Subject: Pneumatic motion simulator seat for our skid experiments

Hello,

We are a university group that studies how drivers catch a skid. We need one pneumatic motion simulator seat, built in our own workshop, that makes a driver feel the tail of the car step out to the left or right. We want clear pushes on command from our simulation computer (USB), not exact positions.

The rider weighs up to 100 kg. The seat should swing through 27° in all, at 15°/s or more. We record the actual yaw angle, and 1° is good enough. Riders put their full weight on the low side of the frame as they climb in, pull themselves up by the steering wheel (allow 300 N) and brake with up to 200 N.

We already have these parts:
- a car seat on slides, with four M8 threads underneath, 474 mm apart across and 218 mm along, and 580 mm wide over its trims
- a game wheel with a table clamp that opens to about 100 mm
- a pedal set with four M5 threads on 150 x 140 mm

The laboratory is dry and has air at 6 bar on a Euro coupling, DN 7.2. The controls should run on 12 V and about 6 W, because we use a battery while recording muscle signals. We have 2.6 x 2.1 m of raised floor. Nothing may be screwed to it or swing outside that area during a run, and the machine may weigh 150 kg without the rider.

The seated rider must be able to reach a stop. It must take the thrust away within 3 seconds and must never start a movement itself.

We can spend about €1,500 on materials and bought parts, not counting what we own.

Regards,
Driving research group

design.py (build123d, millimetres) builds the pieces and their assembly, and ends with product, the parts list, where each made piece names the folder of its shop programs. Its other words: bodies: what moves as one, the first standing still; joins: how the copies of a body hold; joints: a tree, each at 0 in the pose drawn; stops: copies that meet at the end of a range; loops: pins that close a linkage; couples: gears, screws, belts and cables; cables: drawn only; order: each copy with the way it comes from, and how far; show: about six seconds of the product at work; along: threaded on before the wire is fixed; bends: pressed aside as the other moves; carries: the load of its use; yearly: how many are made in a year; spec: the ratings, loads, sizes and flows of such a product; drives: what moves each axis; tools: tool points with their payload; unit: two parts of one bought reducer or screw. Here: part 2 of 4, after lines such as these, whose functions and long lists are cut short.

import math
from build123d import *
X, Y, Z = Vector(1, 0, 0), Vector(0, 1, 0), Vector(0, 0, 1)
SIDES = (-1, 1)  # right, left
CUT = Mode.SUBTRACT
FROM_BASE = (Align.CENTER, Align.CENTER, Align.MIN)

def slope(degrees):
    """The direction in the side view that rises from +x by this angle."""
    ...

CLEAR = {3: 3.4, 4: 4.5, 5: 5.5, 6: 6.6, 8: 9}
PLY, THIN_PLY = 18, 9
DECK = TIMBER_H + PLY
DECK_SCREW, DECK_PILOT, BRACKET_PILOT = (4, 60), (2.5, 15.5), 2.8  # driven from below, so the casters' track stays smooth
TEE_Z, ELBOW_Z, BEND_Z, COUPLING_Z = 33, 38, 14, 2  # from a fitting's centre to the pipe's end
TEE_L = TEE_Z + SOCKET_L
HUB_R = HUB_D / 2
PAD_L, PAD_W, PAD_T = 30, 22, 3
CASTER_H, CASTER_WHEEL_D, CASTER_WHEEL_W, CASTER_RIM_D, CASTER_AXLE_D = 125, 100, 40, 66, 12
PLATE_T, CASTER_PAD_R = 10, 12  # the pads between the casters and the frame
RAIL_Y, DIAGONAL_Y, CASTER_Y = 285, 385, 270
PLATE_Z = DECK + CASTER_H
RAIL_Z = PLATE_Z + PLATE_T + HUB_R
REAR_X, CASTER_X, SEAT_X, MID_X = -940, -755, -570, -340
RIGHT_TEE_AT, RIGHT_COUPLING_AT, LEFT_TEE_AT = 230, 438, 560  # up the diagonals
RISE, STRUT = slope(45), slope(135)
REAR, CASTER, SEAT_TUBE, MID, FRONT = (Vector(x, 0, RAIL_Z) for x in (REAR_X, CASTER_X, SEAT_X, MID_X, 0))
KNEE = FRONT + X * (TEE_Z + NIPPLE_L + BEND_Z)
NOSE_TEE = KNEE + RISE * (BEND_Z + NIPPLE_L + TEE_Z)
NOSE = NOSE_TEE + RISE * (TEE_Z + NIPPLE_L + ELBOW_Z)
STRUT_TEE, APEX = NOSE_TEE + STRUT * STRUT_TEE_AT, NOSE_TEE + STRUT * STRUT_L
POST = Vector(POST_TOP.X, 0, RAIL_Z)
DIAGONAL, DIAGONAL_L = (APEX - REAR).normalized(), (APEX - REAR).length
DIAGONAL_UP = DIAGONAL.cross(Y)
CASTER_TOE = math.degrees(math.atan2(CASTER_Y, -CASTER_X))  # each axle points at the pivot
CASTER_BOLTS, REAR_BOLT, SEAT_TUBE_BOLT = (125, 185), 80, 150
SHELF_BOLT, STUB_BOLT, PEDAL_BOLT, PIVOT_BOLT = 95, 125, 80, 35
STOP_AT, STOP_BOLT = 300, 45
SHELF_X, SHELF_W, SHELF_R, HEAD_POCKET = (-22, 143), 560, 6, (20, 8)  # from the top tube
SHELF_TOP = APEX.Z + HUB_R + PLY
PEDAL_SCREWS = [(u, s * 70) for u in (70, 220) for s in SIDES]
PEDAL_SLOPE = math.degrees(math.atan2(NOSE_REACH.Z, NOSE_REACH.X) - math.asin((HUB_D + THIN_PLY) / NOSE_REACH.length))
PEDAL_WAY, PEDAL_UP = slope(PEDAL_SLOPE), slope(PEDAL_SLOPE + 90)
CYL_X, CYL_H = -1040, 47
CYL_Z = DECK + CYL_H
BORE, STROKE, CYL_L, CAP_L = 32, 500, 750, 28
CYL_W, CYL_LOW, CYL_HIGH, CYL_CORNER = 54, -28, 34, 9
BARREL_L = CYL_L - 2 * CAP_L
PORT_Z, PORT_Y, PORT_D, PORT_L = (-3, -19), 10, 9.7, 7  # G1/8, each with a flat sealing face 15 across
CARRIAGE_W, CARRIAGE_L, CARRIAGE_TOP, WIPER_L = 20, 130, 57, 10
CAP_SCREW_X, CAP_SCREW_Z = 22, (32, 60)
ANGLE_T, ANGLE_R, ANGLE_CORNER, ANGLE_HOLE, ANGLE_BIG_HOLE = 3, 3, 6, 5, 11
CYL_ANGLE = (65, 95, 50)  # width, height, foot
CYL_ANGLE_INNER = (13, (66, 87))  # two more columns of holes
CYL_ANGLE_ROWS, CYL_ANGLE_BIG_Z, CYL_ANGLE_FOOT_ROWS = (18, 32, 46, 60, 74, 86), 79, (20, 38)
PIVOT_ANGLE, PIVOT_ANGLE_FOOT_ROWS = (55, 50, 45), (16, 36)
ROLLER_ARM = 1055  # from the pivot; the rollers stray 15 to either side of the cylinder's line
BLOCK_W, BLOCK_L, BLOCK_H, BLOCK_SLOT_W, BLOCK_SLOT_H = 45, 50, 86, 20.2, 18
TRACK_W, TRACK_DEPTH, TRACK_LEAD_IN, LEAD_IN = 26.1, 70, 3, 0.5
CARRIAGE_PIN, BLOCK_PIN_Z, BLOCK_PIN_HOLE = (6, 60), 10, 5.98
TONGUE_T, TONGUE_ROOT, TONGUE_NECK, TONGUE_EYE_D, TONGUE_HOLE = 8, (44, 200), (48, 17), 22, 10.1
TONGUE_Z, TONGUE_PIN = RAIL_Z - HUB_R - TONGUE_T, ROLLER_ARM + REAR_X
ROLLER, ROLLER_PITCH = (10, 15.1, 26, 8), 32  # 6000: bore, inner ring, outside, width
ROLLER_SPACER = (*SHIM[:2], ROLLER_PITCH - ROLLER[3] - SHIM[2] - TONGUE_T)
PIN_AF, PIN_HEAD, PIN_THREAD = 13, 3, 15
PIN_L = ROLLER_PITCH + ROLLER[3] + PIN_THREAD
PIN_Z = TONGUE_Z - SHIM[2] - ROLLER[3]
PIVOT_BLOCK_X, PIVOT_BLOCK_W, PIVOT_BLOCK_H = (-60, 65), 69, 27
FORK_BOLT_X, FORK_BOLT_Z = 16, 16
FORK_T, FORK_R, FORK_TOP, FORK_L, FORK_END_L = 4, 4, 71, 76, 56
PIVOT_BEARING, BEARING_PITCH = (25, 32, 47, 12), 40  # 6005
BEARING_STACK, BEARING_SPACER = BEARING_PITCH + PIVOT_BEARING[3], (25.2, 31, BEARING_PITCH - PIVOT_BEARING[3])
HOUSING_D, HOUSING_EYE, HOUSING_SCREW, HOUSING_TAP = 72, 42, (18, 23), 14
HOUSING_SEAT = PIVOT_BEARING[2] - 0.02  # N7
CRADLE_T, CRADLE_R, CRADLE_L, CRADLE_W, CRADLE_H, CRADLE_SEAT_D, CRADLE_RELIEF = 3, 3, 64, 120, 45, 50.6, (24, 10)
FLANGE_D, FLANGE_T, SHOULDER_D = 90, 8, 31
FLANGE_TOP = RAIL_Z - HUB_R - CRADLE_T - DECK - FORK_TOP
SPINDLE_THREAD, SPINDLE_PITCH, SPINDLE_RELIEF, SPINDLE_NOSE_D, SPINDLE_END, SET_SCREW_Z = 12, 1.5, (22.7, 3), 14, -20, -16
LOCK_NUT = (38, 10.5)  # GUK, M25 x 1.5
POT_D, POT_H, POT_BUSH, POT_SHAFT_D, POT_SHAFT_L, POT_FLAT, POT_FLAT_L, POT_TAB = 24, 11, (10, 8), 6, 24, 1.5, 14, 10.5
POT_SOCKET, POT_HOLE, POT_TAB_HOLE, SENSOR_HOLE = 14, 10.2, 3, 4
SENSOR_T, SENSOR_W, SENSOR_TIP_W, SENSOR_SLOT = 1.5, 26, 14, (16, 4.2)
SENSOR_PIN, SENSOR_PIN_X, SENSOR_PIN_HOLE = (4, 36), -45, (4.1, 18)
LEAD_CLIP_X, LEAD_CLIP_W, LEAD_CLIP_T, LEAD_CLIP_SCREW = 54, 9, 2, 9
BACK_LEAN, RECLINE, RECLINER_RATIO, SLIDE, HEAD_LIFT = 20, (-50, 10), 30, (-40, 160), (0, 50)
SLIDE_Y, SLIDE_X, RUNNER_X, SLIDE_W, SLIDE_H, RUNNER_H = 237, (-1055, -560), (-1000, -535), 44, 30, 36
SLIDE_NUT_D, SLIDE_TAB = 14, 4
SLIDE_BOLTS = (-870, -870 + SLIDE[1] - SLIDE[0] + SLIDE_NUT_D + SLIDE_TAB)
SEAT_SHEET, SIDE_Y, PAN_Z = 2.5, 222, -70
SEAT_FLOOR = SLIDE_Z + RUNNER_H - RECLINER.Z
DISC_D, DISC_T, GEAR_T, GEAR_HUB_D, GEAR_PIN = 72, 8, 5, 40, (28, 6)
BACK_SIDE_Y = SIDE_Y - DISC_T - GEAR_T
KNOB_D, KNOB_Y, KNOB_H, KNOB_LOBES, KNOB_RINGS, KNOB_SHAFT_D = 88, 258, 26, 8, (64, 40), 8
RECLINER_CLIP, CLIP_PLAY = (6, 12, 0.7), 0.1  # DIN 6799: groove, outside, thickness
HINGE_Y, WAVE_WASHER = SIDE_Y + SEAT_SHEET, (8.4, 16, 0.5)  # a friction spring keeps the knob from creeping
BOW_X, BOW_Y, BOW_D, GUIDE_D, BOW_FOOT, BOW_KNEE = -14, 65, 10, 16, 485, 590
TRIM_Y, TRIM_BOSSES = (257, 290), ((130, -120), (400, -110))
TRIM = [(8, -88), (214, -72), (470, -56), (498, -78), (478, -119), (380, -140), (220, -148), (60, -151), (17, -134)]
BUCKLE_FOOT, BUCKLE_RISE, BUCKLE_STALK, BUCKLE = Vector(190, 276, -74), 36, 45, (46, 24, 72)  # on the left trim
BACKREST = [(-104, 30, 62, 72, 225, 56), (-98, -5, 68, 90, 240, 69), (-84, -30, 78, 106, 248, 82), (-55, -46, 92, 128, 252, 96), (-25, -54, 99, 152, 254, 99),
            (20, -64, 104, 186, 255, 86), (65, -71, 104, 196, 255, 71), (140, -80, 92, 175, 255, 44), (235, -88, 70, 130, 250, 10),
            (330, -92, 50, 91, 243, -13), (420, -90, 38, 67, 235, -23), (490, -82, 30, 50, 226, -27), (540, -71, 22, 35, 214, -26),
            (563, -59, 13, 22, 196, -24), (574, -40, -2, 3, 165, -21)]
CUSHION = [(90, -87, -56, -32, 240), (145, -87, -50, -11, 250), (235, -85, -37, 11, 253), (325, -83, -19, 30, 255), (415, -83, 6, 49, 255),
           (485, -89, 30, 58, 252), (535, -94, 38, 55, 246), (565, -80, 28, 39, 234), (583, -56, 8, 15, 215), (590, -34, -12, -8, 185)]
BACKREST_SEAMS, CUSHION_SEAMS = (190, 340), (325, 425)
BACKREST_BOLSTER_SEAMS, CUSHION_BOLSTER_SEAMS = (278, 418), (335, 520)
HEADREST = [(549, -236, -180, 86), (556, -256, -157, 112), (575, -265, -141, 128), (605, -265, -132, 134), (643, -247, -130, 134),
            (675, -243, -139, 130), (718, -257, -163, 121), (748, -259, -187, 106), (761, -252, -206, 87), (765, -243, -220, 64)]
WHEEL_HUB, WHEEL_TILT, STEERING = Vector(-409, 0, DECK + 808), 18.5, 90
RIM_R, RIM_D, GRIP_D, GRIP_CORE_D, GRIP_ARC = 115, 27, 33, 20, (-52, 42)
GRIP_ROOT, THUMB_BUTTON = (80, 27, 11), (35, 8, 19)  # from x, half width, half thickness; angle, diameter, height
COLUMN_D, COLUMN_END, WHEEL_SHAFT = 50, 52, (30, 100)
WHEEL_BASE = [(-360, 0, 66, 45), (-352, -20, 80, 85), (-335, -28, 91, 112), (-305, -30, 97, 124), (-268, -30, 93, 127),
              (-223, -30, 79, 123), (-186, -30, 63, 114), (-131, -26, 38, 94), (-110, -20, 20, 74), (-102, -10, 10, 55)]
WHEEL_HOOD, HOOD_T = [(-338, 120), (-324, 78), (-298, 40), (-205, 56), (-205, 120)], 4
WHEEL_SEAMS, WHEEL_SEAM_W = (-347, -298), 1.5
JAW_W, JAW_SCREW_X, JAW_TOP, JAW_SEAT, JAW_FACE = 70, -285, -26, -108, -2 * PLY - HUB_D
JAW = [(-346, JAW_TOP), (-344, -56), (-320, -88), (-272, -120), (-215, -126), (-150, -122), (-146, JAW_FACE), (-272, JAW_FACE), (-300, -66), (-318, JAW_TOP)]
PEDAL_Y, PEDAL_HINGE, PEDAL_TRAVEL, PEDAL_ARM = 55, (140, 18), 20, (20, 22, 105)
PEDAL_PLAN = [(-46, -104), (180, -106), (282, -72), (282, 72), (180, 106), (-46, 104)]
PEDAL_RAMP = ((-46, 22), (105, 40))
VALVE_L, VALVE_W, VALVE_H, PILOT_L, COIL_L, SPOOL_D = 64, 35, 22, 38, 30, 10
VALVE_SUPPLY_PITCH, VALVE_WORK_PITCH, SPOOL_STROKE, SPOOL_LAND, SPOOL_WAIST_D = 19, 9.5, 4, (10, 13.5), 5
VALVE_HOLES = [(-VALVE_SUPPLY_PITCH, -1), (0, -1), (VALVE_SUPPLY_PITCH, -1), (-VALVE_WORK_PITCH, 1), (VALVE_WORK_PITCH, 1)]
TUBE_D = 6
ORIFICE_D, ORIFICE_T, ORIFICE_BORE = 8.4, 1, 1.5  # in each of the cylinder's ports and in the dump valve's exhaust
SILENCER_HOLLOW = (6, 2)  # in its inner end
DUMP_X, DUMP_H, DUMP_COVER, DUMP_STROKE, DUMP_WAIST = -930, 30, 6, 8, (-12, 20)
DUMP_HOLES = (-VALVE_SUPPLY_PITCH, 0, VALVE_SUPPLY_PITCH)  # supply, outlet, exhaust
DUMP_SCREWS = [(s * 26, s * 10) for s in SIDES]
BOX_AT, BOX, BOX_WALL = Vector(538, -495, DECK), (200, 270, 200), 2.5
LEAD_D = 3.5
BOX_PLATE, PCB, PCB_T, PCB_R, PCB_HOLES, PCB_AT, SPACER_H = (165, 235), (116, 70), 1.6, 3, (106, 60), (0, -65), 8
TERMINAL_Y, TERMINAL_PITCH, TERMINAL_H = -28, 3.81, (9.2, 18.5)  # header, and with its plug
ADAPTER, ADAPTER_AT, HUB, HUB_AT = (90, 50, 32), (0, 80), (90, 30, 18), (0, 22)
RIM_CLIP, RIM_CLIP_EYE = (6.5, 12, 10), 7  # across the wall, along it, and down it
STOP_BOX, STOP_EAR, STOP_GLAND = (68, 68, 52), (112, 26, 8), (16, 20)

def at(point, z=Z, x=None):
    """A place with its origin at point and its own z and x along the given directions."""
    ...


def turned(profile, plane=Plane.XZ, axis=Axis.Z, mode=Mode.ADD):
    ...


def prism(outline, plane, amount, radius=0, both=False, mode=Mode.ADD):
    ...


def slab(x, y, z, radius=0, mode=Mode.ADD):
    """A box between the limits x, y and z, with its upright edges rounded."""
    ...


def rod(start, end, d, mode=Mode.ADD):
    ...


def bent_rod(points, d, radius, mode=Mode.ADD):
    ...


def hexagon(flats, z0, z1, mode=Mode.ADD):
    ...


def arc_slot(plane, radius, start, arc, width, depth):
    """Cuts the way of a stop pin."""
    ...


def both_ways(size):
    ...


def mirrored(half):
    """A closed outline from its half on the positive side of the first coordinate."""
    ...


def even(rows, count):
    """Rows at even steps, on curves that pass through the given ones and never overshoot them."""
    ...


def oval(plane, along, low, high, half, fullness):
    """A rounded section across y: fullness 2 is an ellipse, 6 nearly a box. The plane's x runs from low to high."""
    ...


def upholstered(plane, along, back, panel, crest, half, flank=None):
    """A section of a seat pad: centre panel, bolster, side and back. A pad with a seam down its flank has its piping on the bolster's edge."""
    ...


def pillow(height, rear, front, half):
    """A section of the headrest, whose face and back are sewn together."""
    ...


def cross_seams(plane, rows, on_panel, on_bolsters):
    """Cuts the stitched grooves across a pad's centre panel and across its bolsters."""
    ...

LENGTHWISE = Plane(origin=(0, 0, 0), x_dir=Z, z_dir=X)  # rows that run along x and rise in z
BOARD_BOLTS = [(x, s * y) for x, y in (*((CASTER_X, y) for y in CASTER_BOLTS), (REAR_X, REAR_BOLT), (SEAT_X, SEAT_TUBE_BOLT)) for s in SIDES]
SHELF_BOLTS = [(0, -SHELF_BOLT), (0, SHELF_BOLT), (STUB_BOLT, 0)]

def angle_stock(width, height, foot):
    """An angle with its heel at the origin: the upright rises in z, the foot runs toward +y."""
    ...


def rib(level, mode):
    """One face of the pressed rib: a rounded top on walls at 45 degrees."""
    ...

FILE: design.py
def angle(size, upright_holes, foot_holes, ribbed=False):
    with BuildPart() as part:
        angle_stock(*size)
        fillet(part.edges().filter_by(Axis.Y).group_by(Axis.Z)[-1] + part.edges().filter_by(Axis.Z).group_by(Axis.Y)[-1], ANGLE_CORNER)
        for x, z, d in upright_holes:
            rod((x, 0, z), (x, ANGLE_T, z), d, CUT)
        for x, y, d in foot_holes:
            rod((x, y, 0), (x, y, ANGLE_T), d, CUT)
        if ribbed:
            rib(ANGLE_T, Mode.ADD)
            rib(0, CUT)
    return part.part


CYL_ANGLE_HOLES = ([(s * x, z, ANGLE_HOLE) for x, rows in ((CAP_SCREW_X, CYL_ANGLE_ROWS), CYL_ANGLE_INNER) for z in rows for s in SIDES]
                   + [(0, CYL_ANGLE_BIG_Z, ANGLE_BIG_HOLE)],
                   [(s * CAP_SCREW_X, y, ANGLE_HOLE) for y in CYL_ANGLE_FOOT_ROWS for s in SIDES])
PIVOT_ANGLE_HOLES = ([(s * FORK_BOLT_X, FORK_BOLT_Z, CLEAR[6]) for s in SIDES],
                     [(s * FORK_BOLT_X, y, ANGLE_HOLE) for y in PIVOT_ANGLE_FOOT_ROWS for s in SIDES])


PIVOT_ANGLE_Y = PIVOT_BLOCK_W / 2 + FORK_T
CYL_ANGLES, PIVOT_ANGLES = ([Pos(x, s * y, DECK) * Rot(0, 0, 90 - 90 * s) for s in SIDES] for x, y in ((CYL_X, CYL_L / 2), (0, PIVOT_ANGLE_Y)))
BRACKET_SCREWS, PIVOT_SCREWS = ([(place * Pos(x, y, ANGLE_T)).position for place in places for x, y, _ in holes[1]]
                                for places, holes in ((CYL_ANGLES, CYL_ANGLE_HOLES), (PIVOT_ANGLES, PIVOT_ANGLE_HOLES)))


def make_cylinder_bracket():
    return angle(CYL_ANGLE, *CYL_ANGLE_HOLES, ribbed=True)


def make_pivot_bracket():
    return angle(PIVOT_ANGLE, *PIVOT_ANGLE_HOLES)


# ---------------------------------------------------------------- coupling: block, pin and tongue

def make_carriage_block():
    """Its cheeks straddle the carriage, whose top it clears by 1. The rollers keep it upright."""
    with BuildPart() as part:
        Box(BLOCK_W, BLOCK_L, BLOCK_H, align=FROM_BASE)
        Box(BLOCK_SLOT_W, BLOCK_L, BLOCK_SLOT_H, align=FROM_BASE, mode=CUT)
        slab(both_ways(BLOCK_W), both_ways(TRACK_W), (BLOCK_H - TRACK_DEPTH, BLOCK_H), mode=CUT)
        chamfer(part.edges().group_by(Axis.Z)[0].filter_by(Axis.Y).sort_by(Axis.X)[1:3], LEAD_IN)
        chamfer(part.edges().group_by(Axis.Z)[-1].filter_by(Axis.X).sort_by(Axis.Y)[1:3], TRACK_LEAD_IN)
        rod((-BLOCK_W, 0, BLOCK_PIN_Z), (BLOCK_W, 0, BLOCK_PIN_Z), BLOCK_PIN_HOLE, CUT)
    return part.part


def make_drive_pin():
    """A fitted M10 bolt whose flat head bears on the lower roller's inner ring only."""
    r = ROLLER[0] / 2
    with BuildPart() as part:
        turned([(0, 0), (r, 0), (r, PIN_L - 1), (r - 1, PIN_L), (0, PIN_L)])
        hexagon(PIN_AF, -PIN_HEAD, 0)
    return part.part


def make_roller_spacer():
    return ring(*ROLLER_SPACER)


def tongue_sketch():
    """The neck is slim enough to swing inside the track."""
    (deep, wide), (reach, neck) = TONGUE_ROOT, TONGUE_NECK
    half = [(deep / 2, wide / 2), (-deep / 2, wide / 2), (reach - TONGUE_PIN, neck / 2), (-TONGUE_PIN, neck / 2)]
    with BuildSketch(mode=Mode.PRIVATE) as outline:
        Polygon(*half, *((x, -y) for x, y in reversed(half)), align=None)
        with Locations((-TONGUE_PIN, 0)):
            Circle(TONGUE_EYE_D / 2)
        fillet([v for v in outline.vertices() if abs(v.Y) > 1], 10)
    return outline.sketch


def make_drive_tongue():
    with BuildPart() as part:
        extrude(tongue_sketch(), amount=TONGUE_T)
        with Locations(*((0, s * REAR_BOLT) for s in SIDES)):
            Hole(CLEAR[6] / 2)
        with Locations((-TONGUE_PIN, 0)):
            Hole(TONGUE_HOLE / 2)
    return part.part


# ---------------------------------------------------------------- pivot

HOUSING_SCREWS = [(a * HOUSING_SCREW[0], b * HOUSING_SCREW[1]) for a in SIDES for b in SIDES]
FORK_TAPER_FROM = FORK_TOP - 20


def channel(inner, t, radius, web, tip, length):
    """A folded U along x, with the outside of its web at z = web and its cheeks' ends at z = tip."""
    outer, floor = inner + t, web + math.copysign(t, tip - web)
    with BuildSketch(Plane.YZ, mode=Mode.PRIVATE) as section:
        Polygon(*mirrored([(outer, web), (outer, tip), (inner, tip), (inner, floor)]), align=None)
        for s in SIDES:
            fillet(section.vertices().sort_by_distance((s * inner, floor))[0], radius)
            fillet(section.vertices().sort_by_distance((s * outer, web))[0], radius + t)
    extrude(section.sketch, amount=length / 2, both=True)


def make_pivot_fork():
    """Its cheeks stand on the platform, and the bolts clamp them against steel sleeves, not against the timber."""
    with BuildPart() as part:
        channel(PIVOT_BLOCK_W / 2, FORK_T, FORK_R, FORK_TOP, 0, FORK_L)
        prism(mirrored([(FORK_L / 2, FORK_TOP), (FORK_L / 2, FORK_TAPER_FROM), (FORK_END_L / 2, 0)]), Plane.XZ, PIVOT_ANGLE_Y, both=True, mode=Mode.INTERSECT)
        Hole(HOUSING_EYE / 2, 2 * FORK_TOP)
        with Locations(*HOUSING_SCREWS):
            Hole(CLEAR[5] / 2, 2 * FORK_TOP)
        for s in SIDES:
            rod((s * FORK_BOLT_X, -PIVOT_ANGLE_Y, FORK_BOLT_Z), (s * FORK_BOLT_X, PIVOT_ANGLE_Y, FORK_BOLT_Z), CLEAR[6], CUT)
    return part.part


def make_pivot_cradle():
    """Carries the front tube's saddles; its ears guide the tube onto them."""
    half, axis, (wide, deep) = CRADLE_W / 2, CRADLE_T + HUB_R, CRADLE_RELIEF
    with BuildPart() as part:
        channel(half - CRADLE_T, CRADLE_T, CRADLE_R, 0, CRADLE_H, CRADLE_L)
        rod((0, -half, axis), (0, half, axis), CRADLE_SEAT_D, CUT)
        slab(both_ways(CRADLE_SEAT_D), (-half, half), (axis, CRADLE_H), mode=CUT)
        for s in SIDES:
            slab(both_ways(wide), (s * (half - deep), s * half), (0, axis), mode=CUT)
        with Locations(*((0, s * PIVOT_BOLT) for s in SIDES)):
            Hole(CLEAR[6] / 2)
    return part.part


def make_bearing_housing():
    """A bearing goes in from each end, against the shoulder between them."""
    seat, eye, r, deep, top = HOUSING_SEAT / 2, HOUSING_EYE / 2, HOUSING_D / 2, PIVOT_BEARING[3], BEARING_STACK
    half = [(eye, deep), (seat, deep), (seat, LEAD_IN), (seat + LEAD_IN, 0), (r - LEAD_IN, 0), (r, LEAD_IN)]
    with BuildPart() as part:
        turned(half + [(a, top - z) for a, z in reversed(half)])
        for x, y in HOUSING_SCREWS:
            rod((x, y, 0), (x, y, HOUSING_TAP), 5, CUT)
            rod((x, y, 0), (x, y, HOUSING_TAP + 3), 4.2, CUT)
    return part.part


def make_bearing_spacer():
    return ring(*BEARING_SPACER)


def make_pivot_spindle():
    r, nose, under = PIVOT_BEARING[0] / 2, SPINDLE_NOSE_D / 2, FLANGE_TOP - FLANGE_T
    relief, wide = SPINDLE_RELIEF[0] / 2, SPINDLE_RELIEF[1] / 2
    with BuildPart() as part:
        turned([(0, SPINDLE_END), (nose - 0.5, SPINDLE_END), (nose, SPINDLE_END + 0.5), (nose, -SPINDLE_THREAD), (r - 1, -SPINDLE_THREAD), (r, 1 - SPINDLE_THREAD),
                (r, -wide), (relief, -wide), (relief, wide), (r, wide), (r, BEARING_STACK), (SHOULDER_D / 2, BEARING_STACK), (SHOULDER_D / 2, under),
                (FLANGE_D / 2 - 0.5, under), (FLANGE_D / 2, under + 0.5), (FLANGE_D / 2, FLANGE_TOP), (0, FLANGE_TOP)])
        rod(Z * SPINDLE_END, Z * (SPINDLE_END + POT_SOCKET), POT_SHAFT_D, CUT)
        rod(Z * SET_SCREW_Z, Z * SET_SCREW_Z + X * SPINDLE_NOSE_D, 4, CUT)
        with Locations(*((0, s * PIVOT_BOLT, FLANGE_TOP) for s in SIDES)):
            Hole(6 / 2, FLANGE_T)
    return part.part


def make_lock_nut():
    """Slotted, with a nylon ring in its collar."""
    bore, face, r, h = PIVOT_BEARING[0] / 2, SHOULDER_D / 2, LOCK_NUT[0] / 2, LOCK_NUT[1]
    with BuildPart() as part:
        turned([(bore, 0), (face, 0), (r, -2), (r, 3 - h), (face + 1, 3 - h), (face, -h), (bore, -h)])
        with PolarLocations(r, 4):
            Box(4, 5, 2 * h, mode=CUT)
    return part.part


def make_lead_clip():
    r = LEAD_D / 2
    with BuildPart() as part:
        slab(both_ways(LEAD_CLIP_W), (0, LEAD_CLIP_SCREW + 5), (0, LEAD_CLIP_T))
        rod((-LEAD_CLIP_W / 2, 0, r + 1), (LEAD_CLIP_W / 2, 0, r + 1), LEAD_D + 2)
        rod((-LEAD_CLIP_W, 0, r + 1), (LEAD_CLIP_W, 0, r + 1), LEAD_D, CUT)
        with Locations((0, LEAD_CLIP_SCREW)):
            Hole(SENSOR_HOLE / 2)
    return part.part


def sensor_bracket_sketch():
    tip = SENSOR_PIN_X - SENSOR_SLOT[0] / 2
    half = [(SENSOR_W / 2, SENSOR_W / 2), (-SENSOR_W / 2, SENSOR_W / 2), (tip, SENSOR_TIP_W / 2)]
    with BuildSketch(mode=Mode.PRIVATE) as outline:
        Polygon(*half, *((x, -y) for x, y in reversed(half)), align=None)
        fillet(outline.vertices(), 2)
        with Locations((tip, 0)):
            SlotOverall(2 * SENSOR_SLOT[0], SENSOR_SLOT[1], mode=CUT)
    return outline.sketch


def make_sensor_bracket():
    """A torque arm. The potentiometer rides on its own shaft."""
    with BuildPart() as part:
        extrude(sensor_bracket_sketch(), amount=SENSOR_T)
        Hole(POT_HOLE / 2)
        with Locations((-POT_TAB, 0)):
            Hole(POT_TAB_HOLE / 2)
    return part.part


def make_sensor_body():
    with BuildPart() as part:
        turned([(0, -POT_H), (POT_D / 2, -POT_H), (POT_D / 2, 0), (POT_BUSH[0] / 2, 0), (POT_BUSH[0] / 2, POT_BUSH[1]), (POT_SHAFT_D / 2 + 0.02, POT_BUSH[1]),
                (POT_SHAFT_D / 2 + 0.02, -6), (0, -6)])
        rod((-POT_TAB, 0, 0), (-POT_TAB, 0, SENSOR_T), 2.7)
        slab((8, 17), (-9, 9), (-5, -2))
        with Locations(*((20, y, -3.5) for y in (-6, 0, 6))):
            Box(6, 3, 0.8)
    return part.part


def make_sensor_shaft():
    with BuildPart() as part:
        rod(Z * -6, Z * POT_SHAFT_L, POT_SHAFT_D - 0.04)
        slab((POT_FLAT, 4), (-4, 4), (POT_SHAFT_L - POT_FLAT_L, POT_SHAFT_L), mode=CUT)
    return part.part


# ---------------------------------------------------------------- car seat (bought)

def make_slide_rail():
    half, t = SLIDE_W / 2, SEAT_SHEET
    with BuildPart() as part:
        prism(mirrored([(0, 0), (half, 0), (half, SLIDE_H), (11.2, SLIDE_H), (11.2, SLIDE_H - t), (half - t, SLIDE_H - t), (half - t, t), (0, t)]),
              Plane.YZ.offset(SLIDE_X[0]), SLIDE_X[1] - SLIDE_X[0])
        prism([(SLIDE_X[0], 0), (SLIDE_X[0] + 20, 0), (SLIDE_X[0], 16)], Plane.XZ, SLIDE_W, both=True, mode=CUT)
        for x in SLIDE_BOLTS:
            rod((x, 0, t), (x, 0, 12), SLIDE_NUT_D)
            rod((x, 0, 0), (x, 0, 12), 8, CUT)
    return part.part


def make_slide_foot():
    with BuildPart() as part:
        prism([(-1033, 0), (-1033, -45), (-1007, -64), (-997, -32), (-997, 0)], Plane.XZ, 18, both=True)
        slab((-1030, -990), (-15, 15), (-70, -3), mode=CUT)
    return part.part


def make_slide_runner():
    t, edge, low = SEAT_SHEET, SLIDE_W / 2 - SEAT_SHEET - 0.1, SEAT_SHEET
    tab = SLIDE_BOLTS[0] + SLIDE_NUT_D / 2 - SLIDE[0]
    with BuildPart() as part:
        prism(mirrored([(0, RUNNER_H), (11, RUNNER_H), (11, low + t), (edge - t, low + t), (edge - t, SLIDE_H - t - 0.1), (edge, SLIDE_H - t - 0.1), (edge, low),
                        (11 - t, low), (11 - t, RUNNER_H - t), (0, RUNNER_H - t)]), Plane.YZ.offset(RUNNER_X[0]), RUNNER_X[1] - RUNNER_X[0])
        slab((tab, tab + SLIDE_TAB), (-9, 9), (6, RUNNER_H - 1))
    return part.part


def make_seat_frame():
    t = SEAT_SHEET
    side = [(15, SEAT_FLOOR), (480, SEAT_FLOOR), (488, PAN_Z), (150, PAN_Z), (125, -96), (76, -96), (34, 14), (-36, 0), (-20, -92)]
    with BuildPart() as part:
        for s in SIDES:
            prism(side, Plane.XZ.offset(-s * (SIDE_Y + t / 2)), t / 2, both=True)
            rod(Y * s * SIDE_Y, Y * s * (SIDE_Y + t), DISC_D + 4)
            slab((15, 480), (s * SIDE_Y, s * (SLIDE_Y + 11)), (SEAT_FLOOR, SEAT_FLOOR + t))
        slab((160, 480), (-SIDE_Y, SIDE_Y), (PAN_Z - 1.5, PAN_Z))
        with Locations(*((x, y, PAN_Z) for x in (240, 380) for y in (-120, 0, 120))):
            Cylinder(25, 6, mode=CUT)
        for x in (60, 440):
            rod((x, -SIDE_Y, -125), (x, SIDE_Y, -125), 25)
            rod((x, -SIDE_Y - t, -125), (x, SIDE_Y + t, -125), 22, CUT)
        rod(Y * -KNOB_Y, Y * KNOB_Y, KNOB_SHAFT_D + 0.2, CUT)
        bent_rod([(448, -150, -131), (500, -150, -153), (582, -140, -155), (582, 140, -155), (500, 150, -153), (448, 150, -131)], 10, 25)  # release bar
    return part.part


def make_cushion():
    with BuildPart() as part:
        add(Solid.make_loft([upholstered(LENGTHWISE, *row) for row in even(CUSHION, 26)]))
        cross_seams(LENGTHWISE, CUSHION, CUSHION_SEAMS, CUSHION_BOLSTER_SEAMS)
        slab((60, 490), both_ways(2 * (SIDE_Y + SEAT_SHEET) + 1), (-120, PAN_Z), mode=CUT)
        rod(Y * -300, Y * 300, 2 * 126, CUT)  # room for the backrest and its bolsters
        for s in SIDES:
            rod(Y * s * 120, Y * s * 300, 2 * 143, CUT)
    return part.part


def side_trim(s):
    inner, outer = TRIM_Y
    with BuildPart() as part:
        prism(TRIM, Plane.XZ.offset(-s * inner), -s * (outer - inner), radius=12)
        fillet(part.faces().sort_by(Axis.Y)[-1 if s > 0 else 0].edges(), 7)
        with BuildSketch(Plane.XZ.offset(-s * inner)) as room:
            Polygon(*TRIM, align=None)
            fillet(room.vertices(), 12)
            offset(amount=-4)
        extrude(amount=-s * (outer - inner - 5), mode=CUT)
        slab((214, 462), (s * inner, s * (inner + 17)), (-85, -40), mode=CUT)
        for x, z in TRIM_BOSSES:
            rod((x, s * (SIDE_Y + SEAT_SHEET), z), (x, s * (outer - 3), z), 16)
        rod((20, s * 268, -93), (-10, s * 268, -103), 11)  # belt anchor
    return part.part


def make_right_trim():
    return side_trim(-1)


def make_left_trim():
    return side_trim(1)


def make_belt_buckle():
    wide, thick, high = BUCKLE
    with BuildPart() as part:
        with Locations(at(BUCKLE_FOOT + slope(BUCKLE_RISE) * BUCKLE_STALK, slope(BUCKLE_RISE), slope(BUCKLE_RISE - 90))):
            Box(wide, thick, high, align=FROM_BASE)
            fillet(part.edges(), 5)
            with Locations((0, 0, high)):  # the tongue's mouth and the release button
                Box(wide - 14, thick - 12, 4, mode=CUT)
            with Locations((0, 0, -BUCKLE_STALK)):
                Box(24, 4, 2 * BUCKLE_STALK)
        prism([TRIM[0], TRIM[1], (TRIM[1][0], -160), (TRIM[0][0], -160)], Plane.XZ, 2 * TRIM_Y[1], both=True, mode=CUT)
    return part.part


def make_recliner_ring():
    with BuildPart() as part:
        rod(Y * -DISC_T / 2, Y * DISC_T / 2, DISC_D)
        rod(Y * -DISC_T, Y * DISC_T, GEAR_HUB_D + 0.1, CUT)
        arc_slot(Plane.XZ.offset(-DISC_T), GEAR_PIN[0], 90 - RECLINE[1], RECLINE[1] - RECLINE[0], GEAR_PIN[1] + 0.04, 2 * DISC_T)
    return part.part


def make_recliner_gear():
    with BuildPart() as part:
        rod((0, 0, 0), Y * (GEAR_T - 0.1), DISC_D)
        rod((0, 0, 0), Y * (GEAR_T + DISC_T - 0.5), GEAR_HUB_D)
        rod(Z * GEAR_PIN[0], Z * GEAR_PIN[0] + Y * (GEAR_T + DISC_T - 1), GEAR_PIN[1])
        rod((0, 0, 0), Y * 20, KNOB_SHAFT_D + 0.1, CUT)
    return part.part


def make_recline_knob():
    with BuildPart() as part:
        with BuildSketch(Plane.XZ.offset(KNOB_Y)) as lobes:
            Circle(KNOB_D / 2)
            with PolarLocations(KNOB_D / 2 + 17, KNOB_LOBES):
                Circle(22, mode=CUT)
            fillet(lobes.vertices(), 4)
        extrude(amount=KNOB_H)
        chamfer(part.faces().sort_by(Axis.Y)[0].edges(), 2)
        rod(Y * -(KNOB_Y + KNOB_H), Y * -(KNOB_Y + KNOB_H - 2), KNOB_RINGS[0], CUT)
        rod(Y * -(KNOB_Y + KNOB_H - 2), Y * -(KNOB_Y + KNOB_H + 1), KNOB_RINGS[1])
        rod(Y * -KNOB_Y, Y * -(HINGE_Y + 4), 24)
        add(shaft_square(), mode=CUT)
    return part.part


def shaft_square():
    with BuildPart() as part:
        slab(both_ways(KNOB_SHAFT_D), (-KNOB_Y - 10, -HINGE_Y - 4), both_ways(KNOB_SHAFT_D))
    return part.part


def make_recliner_shaft():
    r, collar, groove, far = KNOB_SHAFT_D / 2, -HINGE_Y - WAVE_WASHER[2], RECLINER_CLIP[0] / 2, HINGE_Y + RECLINER_CLIP[2] + CLIP_PLAY
    with BuildPart() as part:
        turned([(0, -HINGE_Y - 4), (10, -HINGE_Y - 4), (10, collar), (r, collar), (r, HINGE_Y), (groove, HINGE_Y), (groove, far),
                (r, far), (r, HINGE_Y + 2), (0, HINGE_Y + 2)], Plane.XY, Axis.Y)
        add(shaft_square())
    return part.part


BACK_ROOM = [(-41, -41), (42, -41), (42, 120), (4, 330), (2, 522), (-42, 522)]


def make_back_frame():
    t, tube = SEAT_SHEET, BACK_SIDE_Y - 12
    with BuildPart() as part:
        for s in SIDES:
            prism([(-36, -36), (36, -36), (40, 115), (2, 330), (-36, 330)], Plane.XZ.offset(-s * (BACK_SIDE_Y - t / 2)), t / 2, radius=14, both=True)
        bent_rod([(BOW_X - 6, -tube, 250), (BOW_X - 6, -tube, 380), (BOW_X - 6, -tube + 25, 505), (BOW_X - 6, tube - 25, 505), (BOW_X - 6, tube, 380), (BOW_X - 6, tube, 250)], 22, 50)
        slab((-36, -34), (-BACK_SIDE_Y + 1, BACK_SIDE_Y - 1), (30, 80))
        for height in (120, 160, 200, 235):  # wire mat
            rod((0, -BACK_SIDE_Y + 1, height), (0, BACK_SIDE_Y - 1, height), 4)
        for s in SIDES:
            rod((BOW_X, s * BOW_Y, 480), (BOW_X, s * BOW_Y, 576), GUIDE_D)
            rod((BOW_X, s * BOW_Y, BOW_FOOT), (BOW_X, s * BOW_Y, 576), BOW_D + 0.1, CUT)
        rod(Y * -SIDE_Y, Y * SIDE_Y, KNOB_SHAFT_D + 2, CUT)
    return part.part


def make_backrest():
    with BuildPart() as room:
        prism(BACK_ROOM, Plane.XZ, BACK_SIDE_Y + 6, both=True)
        prism(mirrored([(BACK_SIDE_Y + 5, -50), (BACK_SIDE_Y + 5, 390), (BACK_SIDE_Y - 15, 530)]), Plane.YZ, 60, both=True, mode=Mode.INTERSECT)
        for s in SIDES:
            slab((-100, 70), (s * (BACK_SIDE_Y + 4), s * (SIDE_Y + 5)), (-130, 46))
            rod((BOW_X, s * BOW_Y, 500), (BOW_X, s * BOW_Y, 600), GUIDE_D)
        rod(Y * -SIDE_Y, Y * -300, 27)
    with BuildPart() as part:
        add(Solid.make_loft([upholstered(Plane.XY, *row) for row in even(BACKREST, 36)]))
        cross_seams(Plane.XY, BACKREST, BACKREST_SEAMS, BACKREST_BOLSTER_SEAMS)
        add(room.part, mode=CUT)
    return part.part


def headrest_bow(mode):
    """Both legs run up the leaning backrest, then upright into the headrest."""
    foot, knee = (Vector(BOW_X, 0, height).rotate(Axis.Y, -BACK_LEAN) for height in (BOW_FOOT, BOW_KNEE))
    leg = [foot, knee, knee + slope(80) * 120]
    bent_rod([p - Y * BOW_Y for p in leg] + [p + Y * BOW_Y for p in reversed(leg)], BOW_D, 20, mode)


def make_headrest_bow():
    with BuildPart() as part:
        headrest_bow(Mode.ADD)
    return part.part


def make_headrest():
    with BuildPart() as part:
        add(Solid.make_loft([pillow(*row) for row in even(HEADREST, 22)]))
        headrest_bow(CUT)
    return part.part


# ---------------------------------------------------------------- game wheel and pedals (bought)

WHEEL_AXIS = slope(180 - WHEEL_TILT)  # toward the rider
WHEEL_PLANE = Plane(origin=WHEEL_HUB - Z * SHELF_TOP, x_dir=-Y, z_dir=WHEEL_AXIS)
SPOKES = mirrored([(0, 44), (42, 42), (62, 26), (RIM_R - 3, 22), (RIM_R - 3, -20), (62, -24), (24, -52), (16, 3 - RIM_R), (0, 1 - RIM_R)])
STEERING_PIN = (20, 6, 8)  # radius, diameter, length


def rim_arc(start, end, d, mode=Mode.ADD):
    radial = X.rotate(Axis.Z, start)
    with BuildSketch(Plane(origin=radial * RIM_R, x_dir=radial, z_dir=Z.cross(radial)), mode=Mode.PRIVATE) as section:
        Circle(d / 2)
    revolve(section.sketch, Axis.Z, end - start, mode=mode)


def thumb_button(s, start, mode=Mode.ADD):
    """A button near the top of the grip on side s."""
    turn, d, high = THUMB_BUTTON
    seat = X.rotate(Axis.Z, 90 - s * (90 - turn)) * (RIM_R - d / 2)
    rod(seat + Z * start, seat + Z * high, d, mode)


def make_wheel_rim():
    low, high = GRIP_ARC
    with BuildPart() as part:
        for start, end, d in ((low, high, GRIP_CORE_D), (high, 180 - high, RIM_D), (180 - high, 180 - low, GRIP_CORE_D), (180 - low, 360 + low, RIM_D)):
            rim_arc(start, end, d)
        prism(SPOKES, Plane.XY, 7, both=True)
        turned([(0, 13), (19, 13), (20, 10), (34, 9), (38, 6), (40, -7), (COLUMN_D / 2, -26), (COLUMN_D / 2, -COLUMN_END), (WHEEL_SHAFT[0] / 2, -COLUMN_END),
                (WHEEL_SHAFT[0] / 2, -WHEEL_SHAFT[1]), (0, -WHEEL_SHAFT[1])])
        rod((0, STEERING_PIN[0], -COLUMN_END), (0, STEERING_PIN[0], -COLUMN_END - STEERING_PIN[2]), STEERING_PIN[1])
        with Locations((56, 2, 7)), PolarLocations(11, 4):  # buttons
            Cylinder(4.5, 3, align=FROM_BASE)
        with Locations((-56, 2, 7)):
            Box(24, 8, 3, align=FROM_BASE)
            Box(8, 24, 3, align=FROM_BASE)
        with Locations((0, -56, 7), (0, -74, 7)):
            Cylinder(4.5, 3, align=FROM_BASE)
        for s in SIDES:
            thumb_button(s, 0)
        paddle = [(20, 10), (68, 12), (72, 48), (90, 40), (94, 0), (90, -40), (72, -48), (68, -12), (20, -10)]
        for s in SIDES:
            prism([(s * x, y) for x, y in paddle], Plane.XY.offset(-30), 3, radius=3)
    return part.part


def make_wheel_grip():
    with BuildPart() as part:
        start, half, thick = GRIP_ROOT
        prism([(start, -half), (RIM_R - 8, -half - 6), (RIM_R - 8, half + 6), (start, half)], Plane.XY, thick, radius=3, both=True)
        rim_arc(*GRIP_ARC, GRIP_D)
        rim_arc(*GRIP_ARC, GRIP_CORE_D, CUT)
        prism(SPOKES, Plane.XY, 7, both=True, mode=CUT)
        thumb_button(1, -THUMB_BUTTON[2], CUT)
    return part.part


def wheel_housing(grow):
    return Solid.make_loft([oval(LENGTHWISE, x, low - grow, high + grow, half + grow, 3.4) for x, low, high, half in even(WHEEL_BASE, 20)])


def make_wheel_base():
    with BuildPart() as hood:
        add(wheel_housing(HOOD_T))
        prism(WHEEL_HOOD, Plane.XZ, 200, both=True, mode=Mode.INTERSECT)
    with BuildPart() as seams:
        for x in WHEEL_SEAMS:
            slab((x, x + WHEEL_SEAM_W), (-200, 200), (-60, 120))
        add(wheel_housing(-WHEEL_SEAM_W), mode=CUT)
    with BuildPart() as part:
        add(wheel_housing(0))
        add(seams.part, mode=CUT)
        add(hood.part)
        slab((APEX.X - HUB_R - 3, 0), (-200, 200), (-60, 0), mode=CUT)
        slab((-400, 0), (-200, 200), (-60, JAW_TOP), mode=CUT)
        column = [WHEEL_PLANE.from_local_coords((0, 0, -depth)) for depth in (0, COLUMN_END + 0.3, WHEEL_SHAFT[1], WHEEL_SHAFT[1] + 10)]
        rod(column[1], column[3], COLUMN_D + 10)
        rod(column[0], column[1], COLUMN_D + 14, CUT)
        rod(column[0], column[2], WHEEL_SHAFT[0] + 0.2, CUT)
        arc_slot(WHEEL_PLANE.offset(-COLUMN_END - STEERING_PIN[2] - 1), STEERING_PIN[0], 90 - STEERING, 2 * STEERING, STEERING_PIN[1] + 0.04, STEERING_PIN[2] + 1)
        rod((JAW_SCREW_X, 0, -40), (JAW_SCREW_X, 0, 10), 10, CUT)
    return part.part


def make_wheel_clamp():
    with BuildPart() as part:
        prism(JAW, Plane.XZ, JAW_W / 2, radius=4, both=True)
        rod((JAW_SCREW_X, 0, -140), (JAW_SCREW_X, 0, JAW_SEAT), 24, CUT)
        rod((JAW_SCREW_X, 0, -140), (JAW_SCREW_X, 0, 0), 11, CUT)
    return part.part


def make_clamp_screw():
    with BuildPart() as part:
        turned([(0, -JAW_SEAT), (5, -JAW_SEAT), (5, 0), (11, 0), (11, -26), (0, -26)])
        with BuildSketch(Plane.XY.offset(-24)):
            SlotOverall(60, 20)
        extrude(amount=-22)
        fillet(part.edges().group_by(Axis.Z)[0], 5)
    return part.part


def make_pedal_base():
    (heel, low), (ramp_end, high) = PEDAL_RAMP
    ramp = Plane(origin=(heel, 0, low), x_dir=(ramp_end - heel, 0, high - low), z_dir=(low - high, 0, ramp_end - heel))
    thick, wide, _ = PEDAL_ARM
    with BuildPart() as part:
        for height, shrink in ((0, 0), (70, 12)):
            with BuildSketch(Plane.XY.offset(height)) as plan:
                Polygon(*PEDAL_PLAN, align=None)
                fillet(plan.vertices(), 42)
                if shrink:
                    offset(amount=-shrink)
        loft()
        with BuildSketch(Plane.XZ):
            with BuildLine():
                Polyline((290, 12), (290, 0), (heel - 1, 0), (heel - 1, low - 0.1), (ramp_end, high))
                Spline((ramp_end, high), (150, 52), (200, 61), (250, 48), (290, 12))
            make_face()
        extrude(amount=120, both=True, mode=Mode.INTERSECT)
        with Locations(ramp):  # tread
            with Locations(*(Location((22 + 15 * i, 20 * j - 80 + 10 * (i % 2), 0), (0, 0, 45 if i % 2 else -45)) for i in range(9) for j in range(9 - i % 2))):
                Box(13, 3, 2.4)
        for s in SIDES:
            hinge = Vector(PEDAL_HINGE[0], s * PEDAL_Y, PEDAL_HINGE[1])
            back, front = slope(90 - PEDAL_SLOPE), slope(90 - PEDAL_SLOPE - PEDAL_TRAVEL)
            rear_wall, front_wall = hinge + back.cross(Y) * thick / 2, hinge - front.cross(Y) * thick / 2
            prism([(p.X, p.Z) for p in (rear_wall, rear_wall + back * 90, front_wall + front * 90, front_wall)], Plane.XZ.offset(-s * PEDAL_Y), wide / 2 + 0.2, both=True, mode=CUT)
            rod(hinge - Y * (wide / 2 + 0.2), hinge + Y * (wide / 2 + 0.2), thick + 0.6, CUT)
            rod(hinge - Y * (wide / 2 + 8), hinge + Y * (wide / 2 + 8), 10.2, CUT)
        for u, y in PEDAL_SCREWS:
            rod((u, y, 0), (u, y, 12), 5, CUT)
    return part.part


PEDAL_PAD = Plane(origin=(-20, 0, PEDAL_ARM[2] + 8), x_dir=-Y, z_dir=slope(150))

def pedal_arm(width, height):
    thick, wide, length = PEDAL_ARM
    prism([(-thick / 2, 0), (thick / 2, 0), (thick / 2, length + 15), (-12, length + 15), (-20, length - 5), (-thick / 2, length - 25)], Plane.XZ, wide / 2, both=True)
    rod(Y * -wide / 2, Y * wide / 2, thick)
    rod(Y * -(wide / 2 + 7.8), Y * (wide / 2 + 7.8), 10)
    prism([(-width / 2, -height / 2), (width / 2, -height / 2), (width / 2, height / 2), (-width / 2, height / 2)], PEDAL_PAD.offset(-8), 10, radius=12)
    for s in SIDES:  # webs
        for z in (48, 66):
            prism([(-6, z), (6, z), (0, z + 13)], Plane.XZ.offset(s * wide / 2), -s * 6, mode=CUT)


def make_throttle_pedal():
    with BuildPart() as part:
        pedal_arm(56, 72)
        with Locations(PEDAL_PAD.offset(2)), GridLocations(1, 15, 1, 4):
            Box(42, 6, 4, mode=CUT)
    return part.part


def make_brake_pedal():
    with BuildPart() as part:
        pedal_arm(56, 84)
        with Locations(PEDAL_PAD.offset(2)), GridLocations(15, 15, 3, 5):
            Cylinder(4, 5, mode=CUT)
    return part.part


# ---------------------------------------------------------------- valve (bought), along x about its spool

def valve_port(x, s):
    rod((x, s * VALVE_W / 2, 0), (x, s * (VALVE_W / 2 - PORT_L), 0), PORT_D, CUT)
    rod((x, s * VALVE_W / 2, 0), (x, 0, 0), 5, CUT)


def make_valve_body():
    with BuildPart() as part:
        Box(VALVE_L, VALVE_W, VALVE_H)
        chamfer(part.edges().filter_by(Axis.X), 1)
        rod(X * -VALVE_L, X * VALVE_L, SPOOL_D, CUT)
        for x, s in VALVE_HOLES:
            valve_port(x, s)
        with Locations(*((x, y) for x, y in ((-VALVE_WORK_PITCH, -10), (VALVE_WORK_PITCH, -10), (0, 11)))):
            Hole(3.2 / 2)
        for s in SIDES:  # for mounting on a manifold
            rod((s * 22, -VALVE_W, s * 8), (s * 22, VALVE_W, s * 8), 2.5, CUT)
    return part.part


def make_valve_spool():
    """Centred, it joins both working ports to the supply. Shifted, one land turns its port over to the exhaust.."""
    r, waist, end, (inner, outer) = SPOOL_D / 2 - 0.02, SPOOL_WAIST_D / 2, VALVE_L / 2, SPOOL_LAND
    half = [(end, 0), (end, r), (VALVE_SUPPLY_PITCH + 6, r), (VALVE_SUPPLY_PITCH + 6, waist), (outer, waist), (outer, r), (inner, r), (inner, waist)]
    with BuildPart() as part:
        turned(mirrored(half), Plane.XY, Axis.X)
    return part.part


def make_dump_body():
    with BuildPart() as part:
        slab((-VALVE_L / 2 - DUMP_COVER, VALVE_L / 2), both_ways(VALVE_W), both_ways(DUMP_H))
        chamfer(part.edges().filter_by(Axis.X), 1)
        rod(X * -VALVE_L / 2, X * VALVE_L, SPOOL_D, CUT)
        for x in DUMP_HOLES:
            valve_port(x, 1)
        for x, z in DUMP_SCREWS:
            rod((x, -VALVE_W, z), (x, VALVE_W, z), CLEAR[4], CUT)
    return part.part


def make_dump_spool():
    """At rest it shuts the supply and opens the outlet to the exhaust.."""
    r, waist, (a, b) = SPOOL_D / 2 - 0.02, SPOOL_WAIST_D / 2, DUMP_WAIST
    start, end = DUMP_STROKE - VALVE_L / 2, VALVE_L / 2 + SPOOL_STROKE
    with BuildPart() as part:
        turned([(start, 0), (start, r), (a, r), (a, waist), (b, waist), (b, r), (end, r), (end, 0)], Plane.XY, Axis.X)
    return part.part


def make_valve_solenoid():
    """Pilot with its centring spring, coil, nut and form B plug."""
    coil = PILOT_L + 2
    with BuildPart() as part:
        for x in ((0, PILOT_L / 2), (PILOT_L / 2, PILOT_L)):  # spring cap and pilot block
            slab(x, both_ways(VALVE_W), both_ways(VALVE_H), 1.5)
        with BuildSketch(Plane.YZ.offset(PILOT_L / 2)):
            Rectangle(VALVE_W, VALVE_H)
            Rectangle(VALVE_W - 4, VALVE_H - 1, mode=CUT)
        extrude(amount=0.3, both=True, mode=CUT)
        rod((0, 0, 0), X * SPOOL_STROKE, SPOOL_D, CUT)
        slab((PILOT_L, coil), (-13, 13), both_ways(VALVE_H - 2))
        slab((coil, coil + COIL_L), (-15, 14), both_ways(VALVE_H), 2)
        rod(X * (coil + COIL_L), X * (coil + COIL_L + 8), 17)
        with Locations(at(X * (coil + COIL_L), X)), PolarLocations(8.5, 8):
            Box(2, 2, 7, align=FROM_BASE)
        slab((coil, coil + COIL_L - 1), (14, 44), both_ways(VALVE_H - 1), 2)
        rod((coil, 32, 0), (coil - 16, 32, 0), 14)
        rod((coil - 16, 32, 0), (coil - 8, 32, 0), 5, CUT)
        rod((PILOT_L - 8, -VALVE_W / 2, 0), (PILOT_L - 8, 1 - VALVE_W / 2, 0), 6, CUT)  # manual override
    return part.part


def make_silencer():
    """A sintered cup. In the dump valve its rim holds the orifice on the port's floor."""
    hollow, depth = SILENCER_HOLLOW
    with BuildPart() as part:
        rod(Z * -6, Z * -2, PORT_D)
        rod(Z * -6, Z * (depth - 6), hollow, CUT)
    return part.part


def make_exhaust_orifice():
    """Meters the air out of a chamber and into it. In the dump valve it lets both chambers fall together, so venting starts no stroke.."""
    return ring(ORIFICE_BORE, ORIFICE_D, ORIFICE_T)


def make_air_plug():
    """Mates with the compressor's Euro coupling, DN 7.2."""
    with BuildPart() as part:
        hexagon(14, 0, 6)
        turned([(0, -12), (6, -12), (6, 13), (4.75, 14), (4.75, 17), (6, 18), (6, 20), (5, 21), (5, 26), (0, 26)])
        turned([(0, -12), (TUBE_D / 2, -12), (TUBE_D / 2, 0), (2, 0), (2, 6), (3.6, 8), (3.6, 26), (0, 26)], mode=CUT)
    return part.part


# ---------------------------------------------------------------- control box

def make_control_box():
    long, wide, high = BOX
    with BuildPart() as part:
        slab(both_ways(long), both_ways(wide), (0, high), 5)
        slab(both_ways(long - 2 * BOX_WALL), both_ways(wide - 2 * BOX_WALL), (BOX_WALL, high), 5 - BOX_WALL, CUT)
    return part.part


def make_rim_clip():
    """Bites on the box's rim and holds a lead across it."""
    thick, wide, deep = RIM_CLIP
    with BuildPart() as part:
        slab(both_ways(thick), both_ways(wide), (-deep, RIM_CLIP_EYE + LEAD_D), 1)
        slab(both_ways(BOX_WALL), both_ways(wide), (-deep, 0), mode=CUT)
        rod((-thick, 0, RIM_CLIP_EYE), (thick, 0, RIM_CLIP_EYE), LEAD_D, CUT)
    return part.part


def make_driver_board():
    with BuildPart() as part:
        slab(both_ways(PCB[0]), both_ways(PCB[1]), (0, PCB_T), PCB_R)
        with GridLocations(*PCB_HOLES, 2, 2):
            Hole(3.2 / 2)
    return part.part


def terminal(poles):
    """A keyed header with its screw plug, as Phoenix MC 1,5 at 3.81 pitch."""
    (header, top), wide = TERMINAL_H, poles * TERMINAL_PITCH
    with BuildPart() as part:
        slab(both_ways(wide + 1.4), (-3, 4.25), (0, header))
        slab(both_ways(wide + 0.8), (-3, 8), (header, top))
        for k in range(poles):
            x = (k - (poles - 1) / 2) * TERMINAL_PITCH
            rod((x, 0, top), (x, 0, top - 6), 2.2, CUT)
            rod((x, 8, top - 4), (x, 6, top - 4), 2.8, CUT)
    return part.part


def make_terminal():
    return terminal(2)


def make_sensor_terminal():
    return terminal(3)


def make_mains_plug():
    """Europlug, EN 50075."""
    with BuildPart() as part:
        prism(mirrored([(17.6, 0), (17.6, 20), (6, 36), (4, 50)]), Plane.XY, 13.7, radius=2)
        for s in SIDES:
            rod((s * 9.3, 0, 6.85), (s * 9.3, -19, 6.85), 4)
    return part.part


def make_usb_plug():
    """USB type A."""
    with BuildPart() as part:
        prism(mirrored([(8, 0), (8, 22), (3, 34)]), Plane.XY, 8, radius=1)
        slab(both_ways(12), (-12, 0), (1.75, 6.25))
    return part.part


def make_board_spacer():
    with BuildPart() as part:
        turned([(1.6, 0), (3.5, 0), (3.5, SPACER_H), (1.6, SPACER_H)])
    return part.part


def small_case(size):
    with BuildPart() as part:
        Box(*size, align=FROM_BASE)
        fillet(part.edges(), 3)
    return part.part


def make_power_adapter():
    return small_case(ADAPTER)


def make_cord_guard():
    """The moulded strain relief of the adapter's cords."""
    with BuildPart() as part:
        turned([(LEAD_D / 2, 0), (5, 0), (5, 3), (3, 12), (LEAD_D / 2, 12)])
    return part.part


def make_usb_hub():
    return small_case(HUB)


def make_stop_box():
    (long, wide, high), (span, ear, thick), (gland, level) = STOP_BOX, STOP_EAR, STOP_GLAND
    with BuildPart() as part:
        slab(both_ways(long), both_ways(wide), (0, high), 6)
        fillet(part.edges().group_by(Axis.Z)[-1], 3)
        slab(both_ways(span), both_ways(ear), (0, thick), 6)
        rod((0, -wide / 2, level), (0, -wide / 2 - gland, level), 18)
        rod((0, -wide / 2 - gland, level), (0, -wide / 2 - 6, level), 5, CUT)
        rod(Z * high, Z * (high - 12), 22, CUT)
        with Locations(*((s * STOP_BOLT, 0) for s in SIDES)):
            Hole(CLEAR[6] / 2)
    return part.part


def make_stop_button():
    with BuildPart() as part:
        turned([(0, -12), (11, -12), (11, 0), (14, 0), (14, 6), (10, 6), (10, 12), (20, 12), (20, 19), (14, 23), (0, 24)])
    return part.part


# ---------------------------------------------------------------- standard parts

def shank(d, length):
    turned([(0, 0), (d / 2, 0), (d / 2, 0.1 * d - length), (0.4 * d, -length), (0, -length)])


def hex_bolt(d, length):
    flats, high = {6: (10, 4), 8: (13, 5.3)}[d]
    with BuildPart() as part:
        shank(d, length)
        hexagon(flats, 0, high)
    return part.part


def cap_screw(d, length):
    head, key = {3: (5.5, 2.5), 4: (7, 3), 5: (8.5, 4), 8: (13, 6)}[d]
    with BuildPart() as part:
        shank(d, length)
        turned([(0, 0), (head / 2, 0), (head / 2, 0.9 * d), (0.45 * head, d), (0, d)])
        hexagon(key, 0.45 * d, d, CUT)
    return part.part


def button_screw(d, length):
    head, key = 1.9 * d, 0.6 * d
    with BuildPart() as part:
        shank(d, length)
        turned([(0, 0), (head / 2, 0), (head / 2, 0.08 * d), (0.45 * head, 0.22 * d), (0.25 * head, 0.55 * d), (0, 0.55 * d)])
        hexagon(key, 0.2 * d, d, CUT)
    return part.part


def sunk_screw(length):
    with BuildPart() as part:
        shank(6, length)
        turned([(0, 0), (6.72, 0), (3, -3.72), (0, -3.72)])
        hexagon(4, -2.6, 0, CUT)
    return part.part


def cross_recess(head, z, depth):
    with Locations((0, 0, z)):
        Box(0.5 * head, 0.12 * head, 2 * depth, mode=CUT)
        Box(0.12 * head, 0.5 * head, 2 * depth, mode=CUT)


def tapping_screw(d, length):
    head, high = 1.9 * d, 0.83 * d
    with BuildPart() as part:
        turned([(0, high), (0.32 * head, high), (head / 2, 0.55 * high), (head / 2, 0), (d / 2, 0), (d / 2, 0.8 * d - length), (0.1 * d, -length), (0, -length)])
        cross_recess(head, high, high / 2)
    return part.part


def make_deck_screw():
    d, length = DECK_SCREW
    with BuildPart() as part:
        turned([(0, 0), (d, 0), (d / 2, -d / 2), (d / 2, 1.2 * d - length), (0.04 * d, -length), (0, -length)])
        cross_recess(2 * d, 0, 0.4 * d)
    return part.part


def nut(d, flats, high, collar=0):
    with BuildPart() as part:
        hexagon(flats, 0, high)
        if collar:
            turned([(0, high), (0.47 * flats, high), (0.4 * flats, high + collar), (0, high + collar)])
        Hole(d / 2)
    return part.part


def ring(bore, outside, thick):
    with BuildPart() as part:
        Cylinder(outside / 2, thick, align=FROM_BASE)
        Hole(bore / 2)
    return part.part


def make_set_screw():
    with BuildPart() as part:
        shank(4, 5)
        hexagon(2, -2, 0, CUT)
    return part.part


def dowel(d, length):
    with BuildPart() as part:
        Cylinder(d / 2, length, align=FROM_BASE)
        chamfer(part.edges().filter_by(GeomType.CIRCLE), 0.1 * d)
    return part.part


def e_clip(groove, outside, thick):
    with BuildPart() as part:
        Cylinder(outside / 2, thick, align=FROM_BASE)
        Hole(groove / 2)
        slab((0, outside), both_ways(0.87 * groove), (0, thick), mode=CUT)
    return part.part


def inner_ring(size):
    return ring(size[0], size[1], size[3])


def outer_ring(size):
    return ring(size[1] + 0.1, size[2], size[3])


# ---------------------------------------------------------------- places

def pair(point, z, x=None, y=RAIL_Y):
    """The right and the left place at a node of the side frames; "in" stands for the way toward the middle."""
    def way(v, s):
        return Y * -s if isinstance(v, str) else v
    return [at(point + Y * s * y, way(z, s), way(x, s)) for s in SIDES]


def on_diagonal(along, s):
    return REAR + DIAGONAL * along + Y * s * DIAGONAL_Y


def on_strut(along, off=0, y=0):
    return NOSE_TEE + STRUT * along + RISE * off + Y * (y - RAIL_Y)


TEES = [(REAR, Y, X), (CASTER, X, "in"), (SEAT_TUBE, X, "in"), (MID, X, "in"), (POST, X, Z), (FRONT, X, "in"),
        (NOSE_TEE, RISE, STRUT), (STRUT_TEE, STRUT, -RISE), (APEX, Y, -STRUT)]
NIPPLES = [(MID + X * TEE_Z, X), (FRONT + X * TEE_Z, X), (KNEE + RISE * BEND_Z, RISE), (NOSE_TEE + RISE * TEE_Z, RISE)]
FLOOR_PADS = [node + X * s * (TEE_L - PAD_L / 2 - 1) for node, s in ((SEAT_TUBE, -1), (SEAT_TUBE, 1), (MID, -1), (POST, -1), (POST, 1), (FRONT, -1))]
OPEN_TEES = [at(on_diagonal(RIGHT_TEE_AT, -1), DIAGONAL, Y), at(on_diagonal(LEFT_TEE_AT, 1), -DIAGONAL, -Y)]

# Bolts through a pipe: point on its axis, way up the bolt, way along the pipe, board above, board or plate below
BOARD_STACKS = [(Vector(x, y, RAIL_Z), Z, Y, PLY, {CASTER_X: PLATE_T, REAR_X: TONGUE_T, SEAT_X: 0}[x]) for x, y in BOARD_BOLTS]
SHELF_STACKS = [(APEX + Vector(x, y), Z, X if x else Y, PLY - HEAD_POCKET[1], PLY) for x, y in SHELF_BOLTS]
HEEL_STACKS = [(FRONT + Y * s * PEDAL_BOLT, PEDAL_UP, Y, THIN_PLY, 0) for s in SIDES]
TOE_STACKS = [(NOSE + Y * s * PEDAL_BOLT, PEDAL_UP, Y, 0, THIN_PLY) for s in SIDES]
PIVOT_STACKS = [(FRONT + Y * s * PIVOT_BOLT, Z, Y, 0, 0) for s in SIDES]
STOP_STACKS = [(on_diagonal(STOP_AT + s * STOP_BOLT, 1), DIAGONAL_UP, DIAGONAL, STOP_EAR[2], 0) for s in SIDES]
STACKS = BOARD_STACKS + SHELF_STACKS + HEEL_STACKS + TOE_STACKS + PIVOT_STACKS + STOP_STACKS
NUTTED = BOARD_STACKS + SHELF_STACKS + HEEL_STACKS + TOE_STACKS + STOP_STACKS
SHORT_SLEEVED = HEEL_STACKS + TOE_STACKS + PIVOT_STACKS + STOP_STACKS
WASHERED = BOARD_STACKS + SHELF_STACKS + TOE_STACKS + PIVOT_STACKS + STOP_STACKS


def above(stacks, lift=0):
    return [at(point + up * (HUB_R + top + lift), up) for point, up, _, top, _ in stacks]


def below(stacks, lift=0):
    return [at(point - up * (HUB_R + bottom + lift), -up) for point, up, _, _, bottom in stacks]


def sleeves(stacks, sunk=0):
    """Each sleeve stands on the steel or the board under its lower saddle, or sunk through that board."""
    return [at(point - up * (HUB_R + sunk), up) for point, up, *_ in stacks]


def saddles(s):
    return [at(point + up * s * HUB_R, up * -s, along.cross(up)) for point, up, along, _, _ in STACKS]


CYLINDER = Pos(CYL_X, 0, CYL_Z)
NEEDLES = [CYLINDER * at((CYL_W / 2, s * (BARREL_L / 2 + PORT_Y), 0), X) for s in SIDES]
BAND_CLAMPS = [CYLINDER * Pos(0, s * (BARREL_L + CAP_L) / 2) for s in SIDES]
WIPERS = [CYLINDER * Pos(0, s * CARRIAGE_L / 2) * Rot(0, 0, 90 - 90 * s) for s in SIDES]
DRIVE_PIN = Pos(-ROLLER_ARM, 0, PIN_Z)
ROLLERS = [DRIVE_PIN * Pos(0, 0, z) for z in (0, ROLLER_PITCH)]
PIVOT = Pos(0, 0, DECK)
FORK_BOLTS = [Vector(s * FORK_BOLT_X, 0, FORK_BOLT_Z) for s in SIDES]
FORK_GRIP = PIVOT_ANGLE_Y + ANGLE_T
PIVOT_BEARINGS = [PIVOT * Pos(0, 0, FORK_TOP + z) for z in (0, BEARING_PITCH)]
CASTERS = [Pos(CASTER_X, s * CASTER_Y, DECK + CASTER_WHEEL_D / 2) * Rot(0, 0, -s * CASTER_TOE) for s in SIDES]
CASTER_PADS = [Pos(CASTER_X, -CASTER_Y, PLATE_Z), Pos(CASTER_X, CASTER_Y, PLATE_Z + PLATE_T) * Rot(180, 0, 0)]
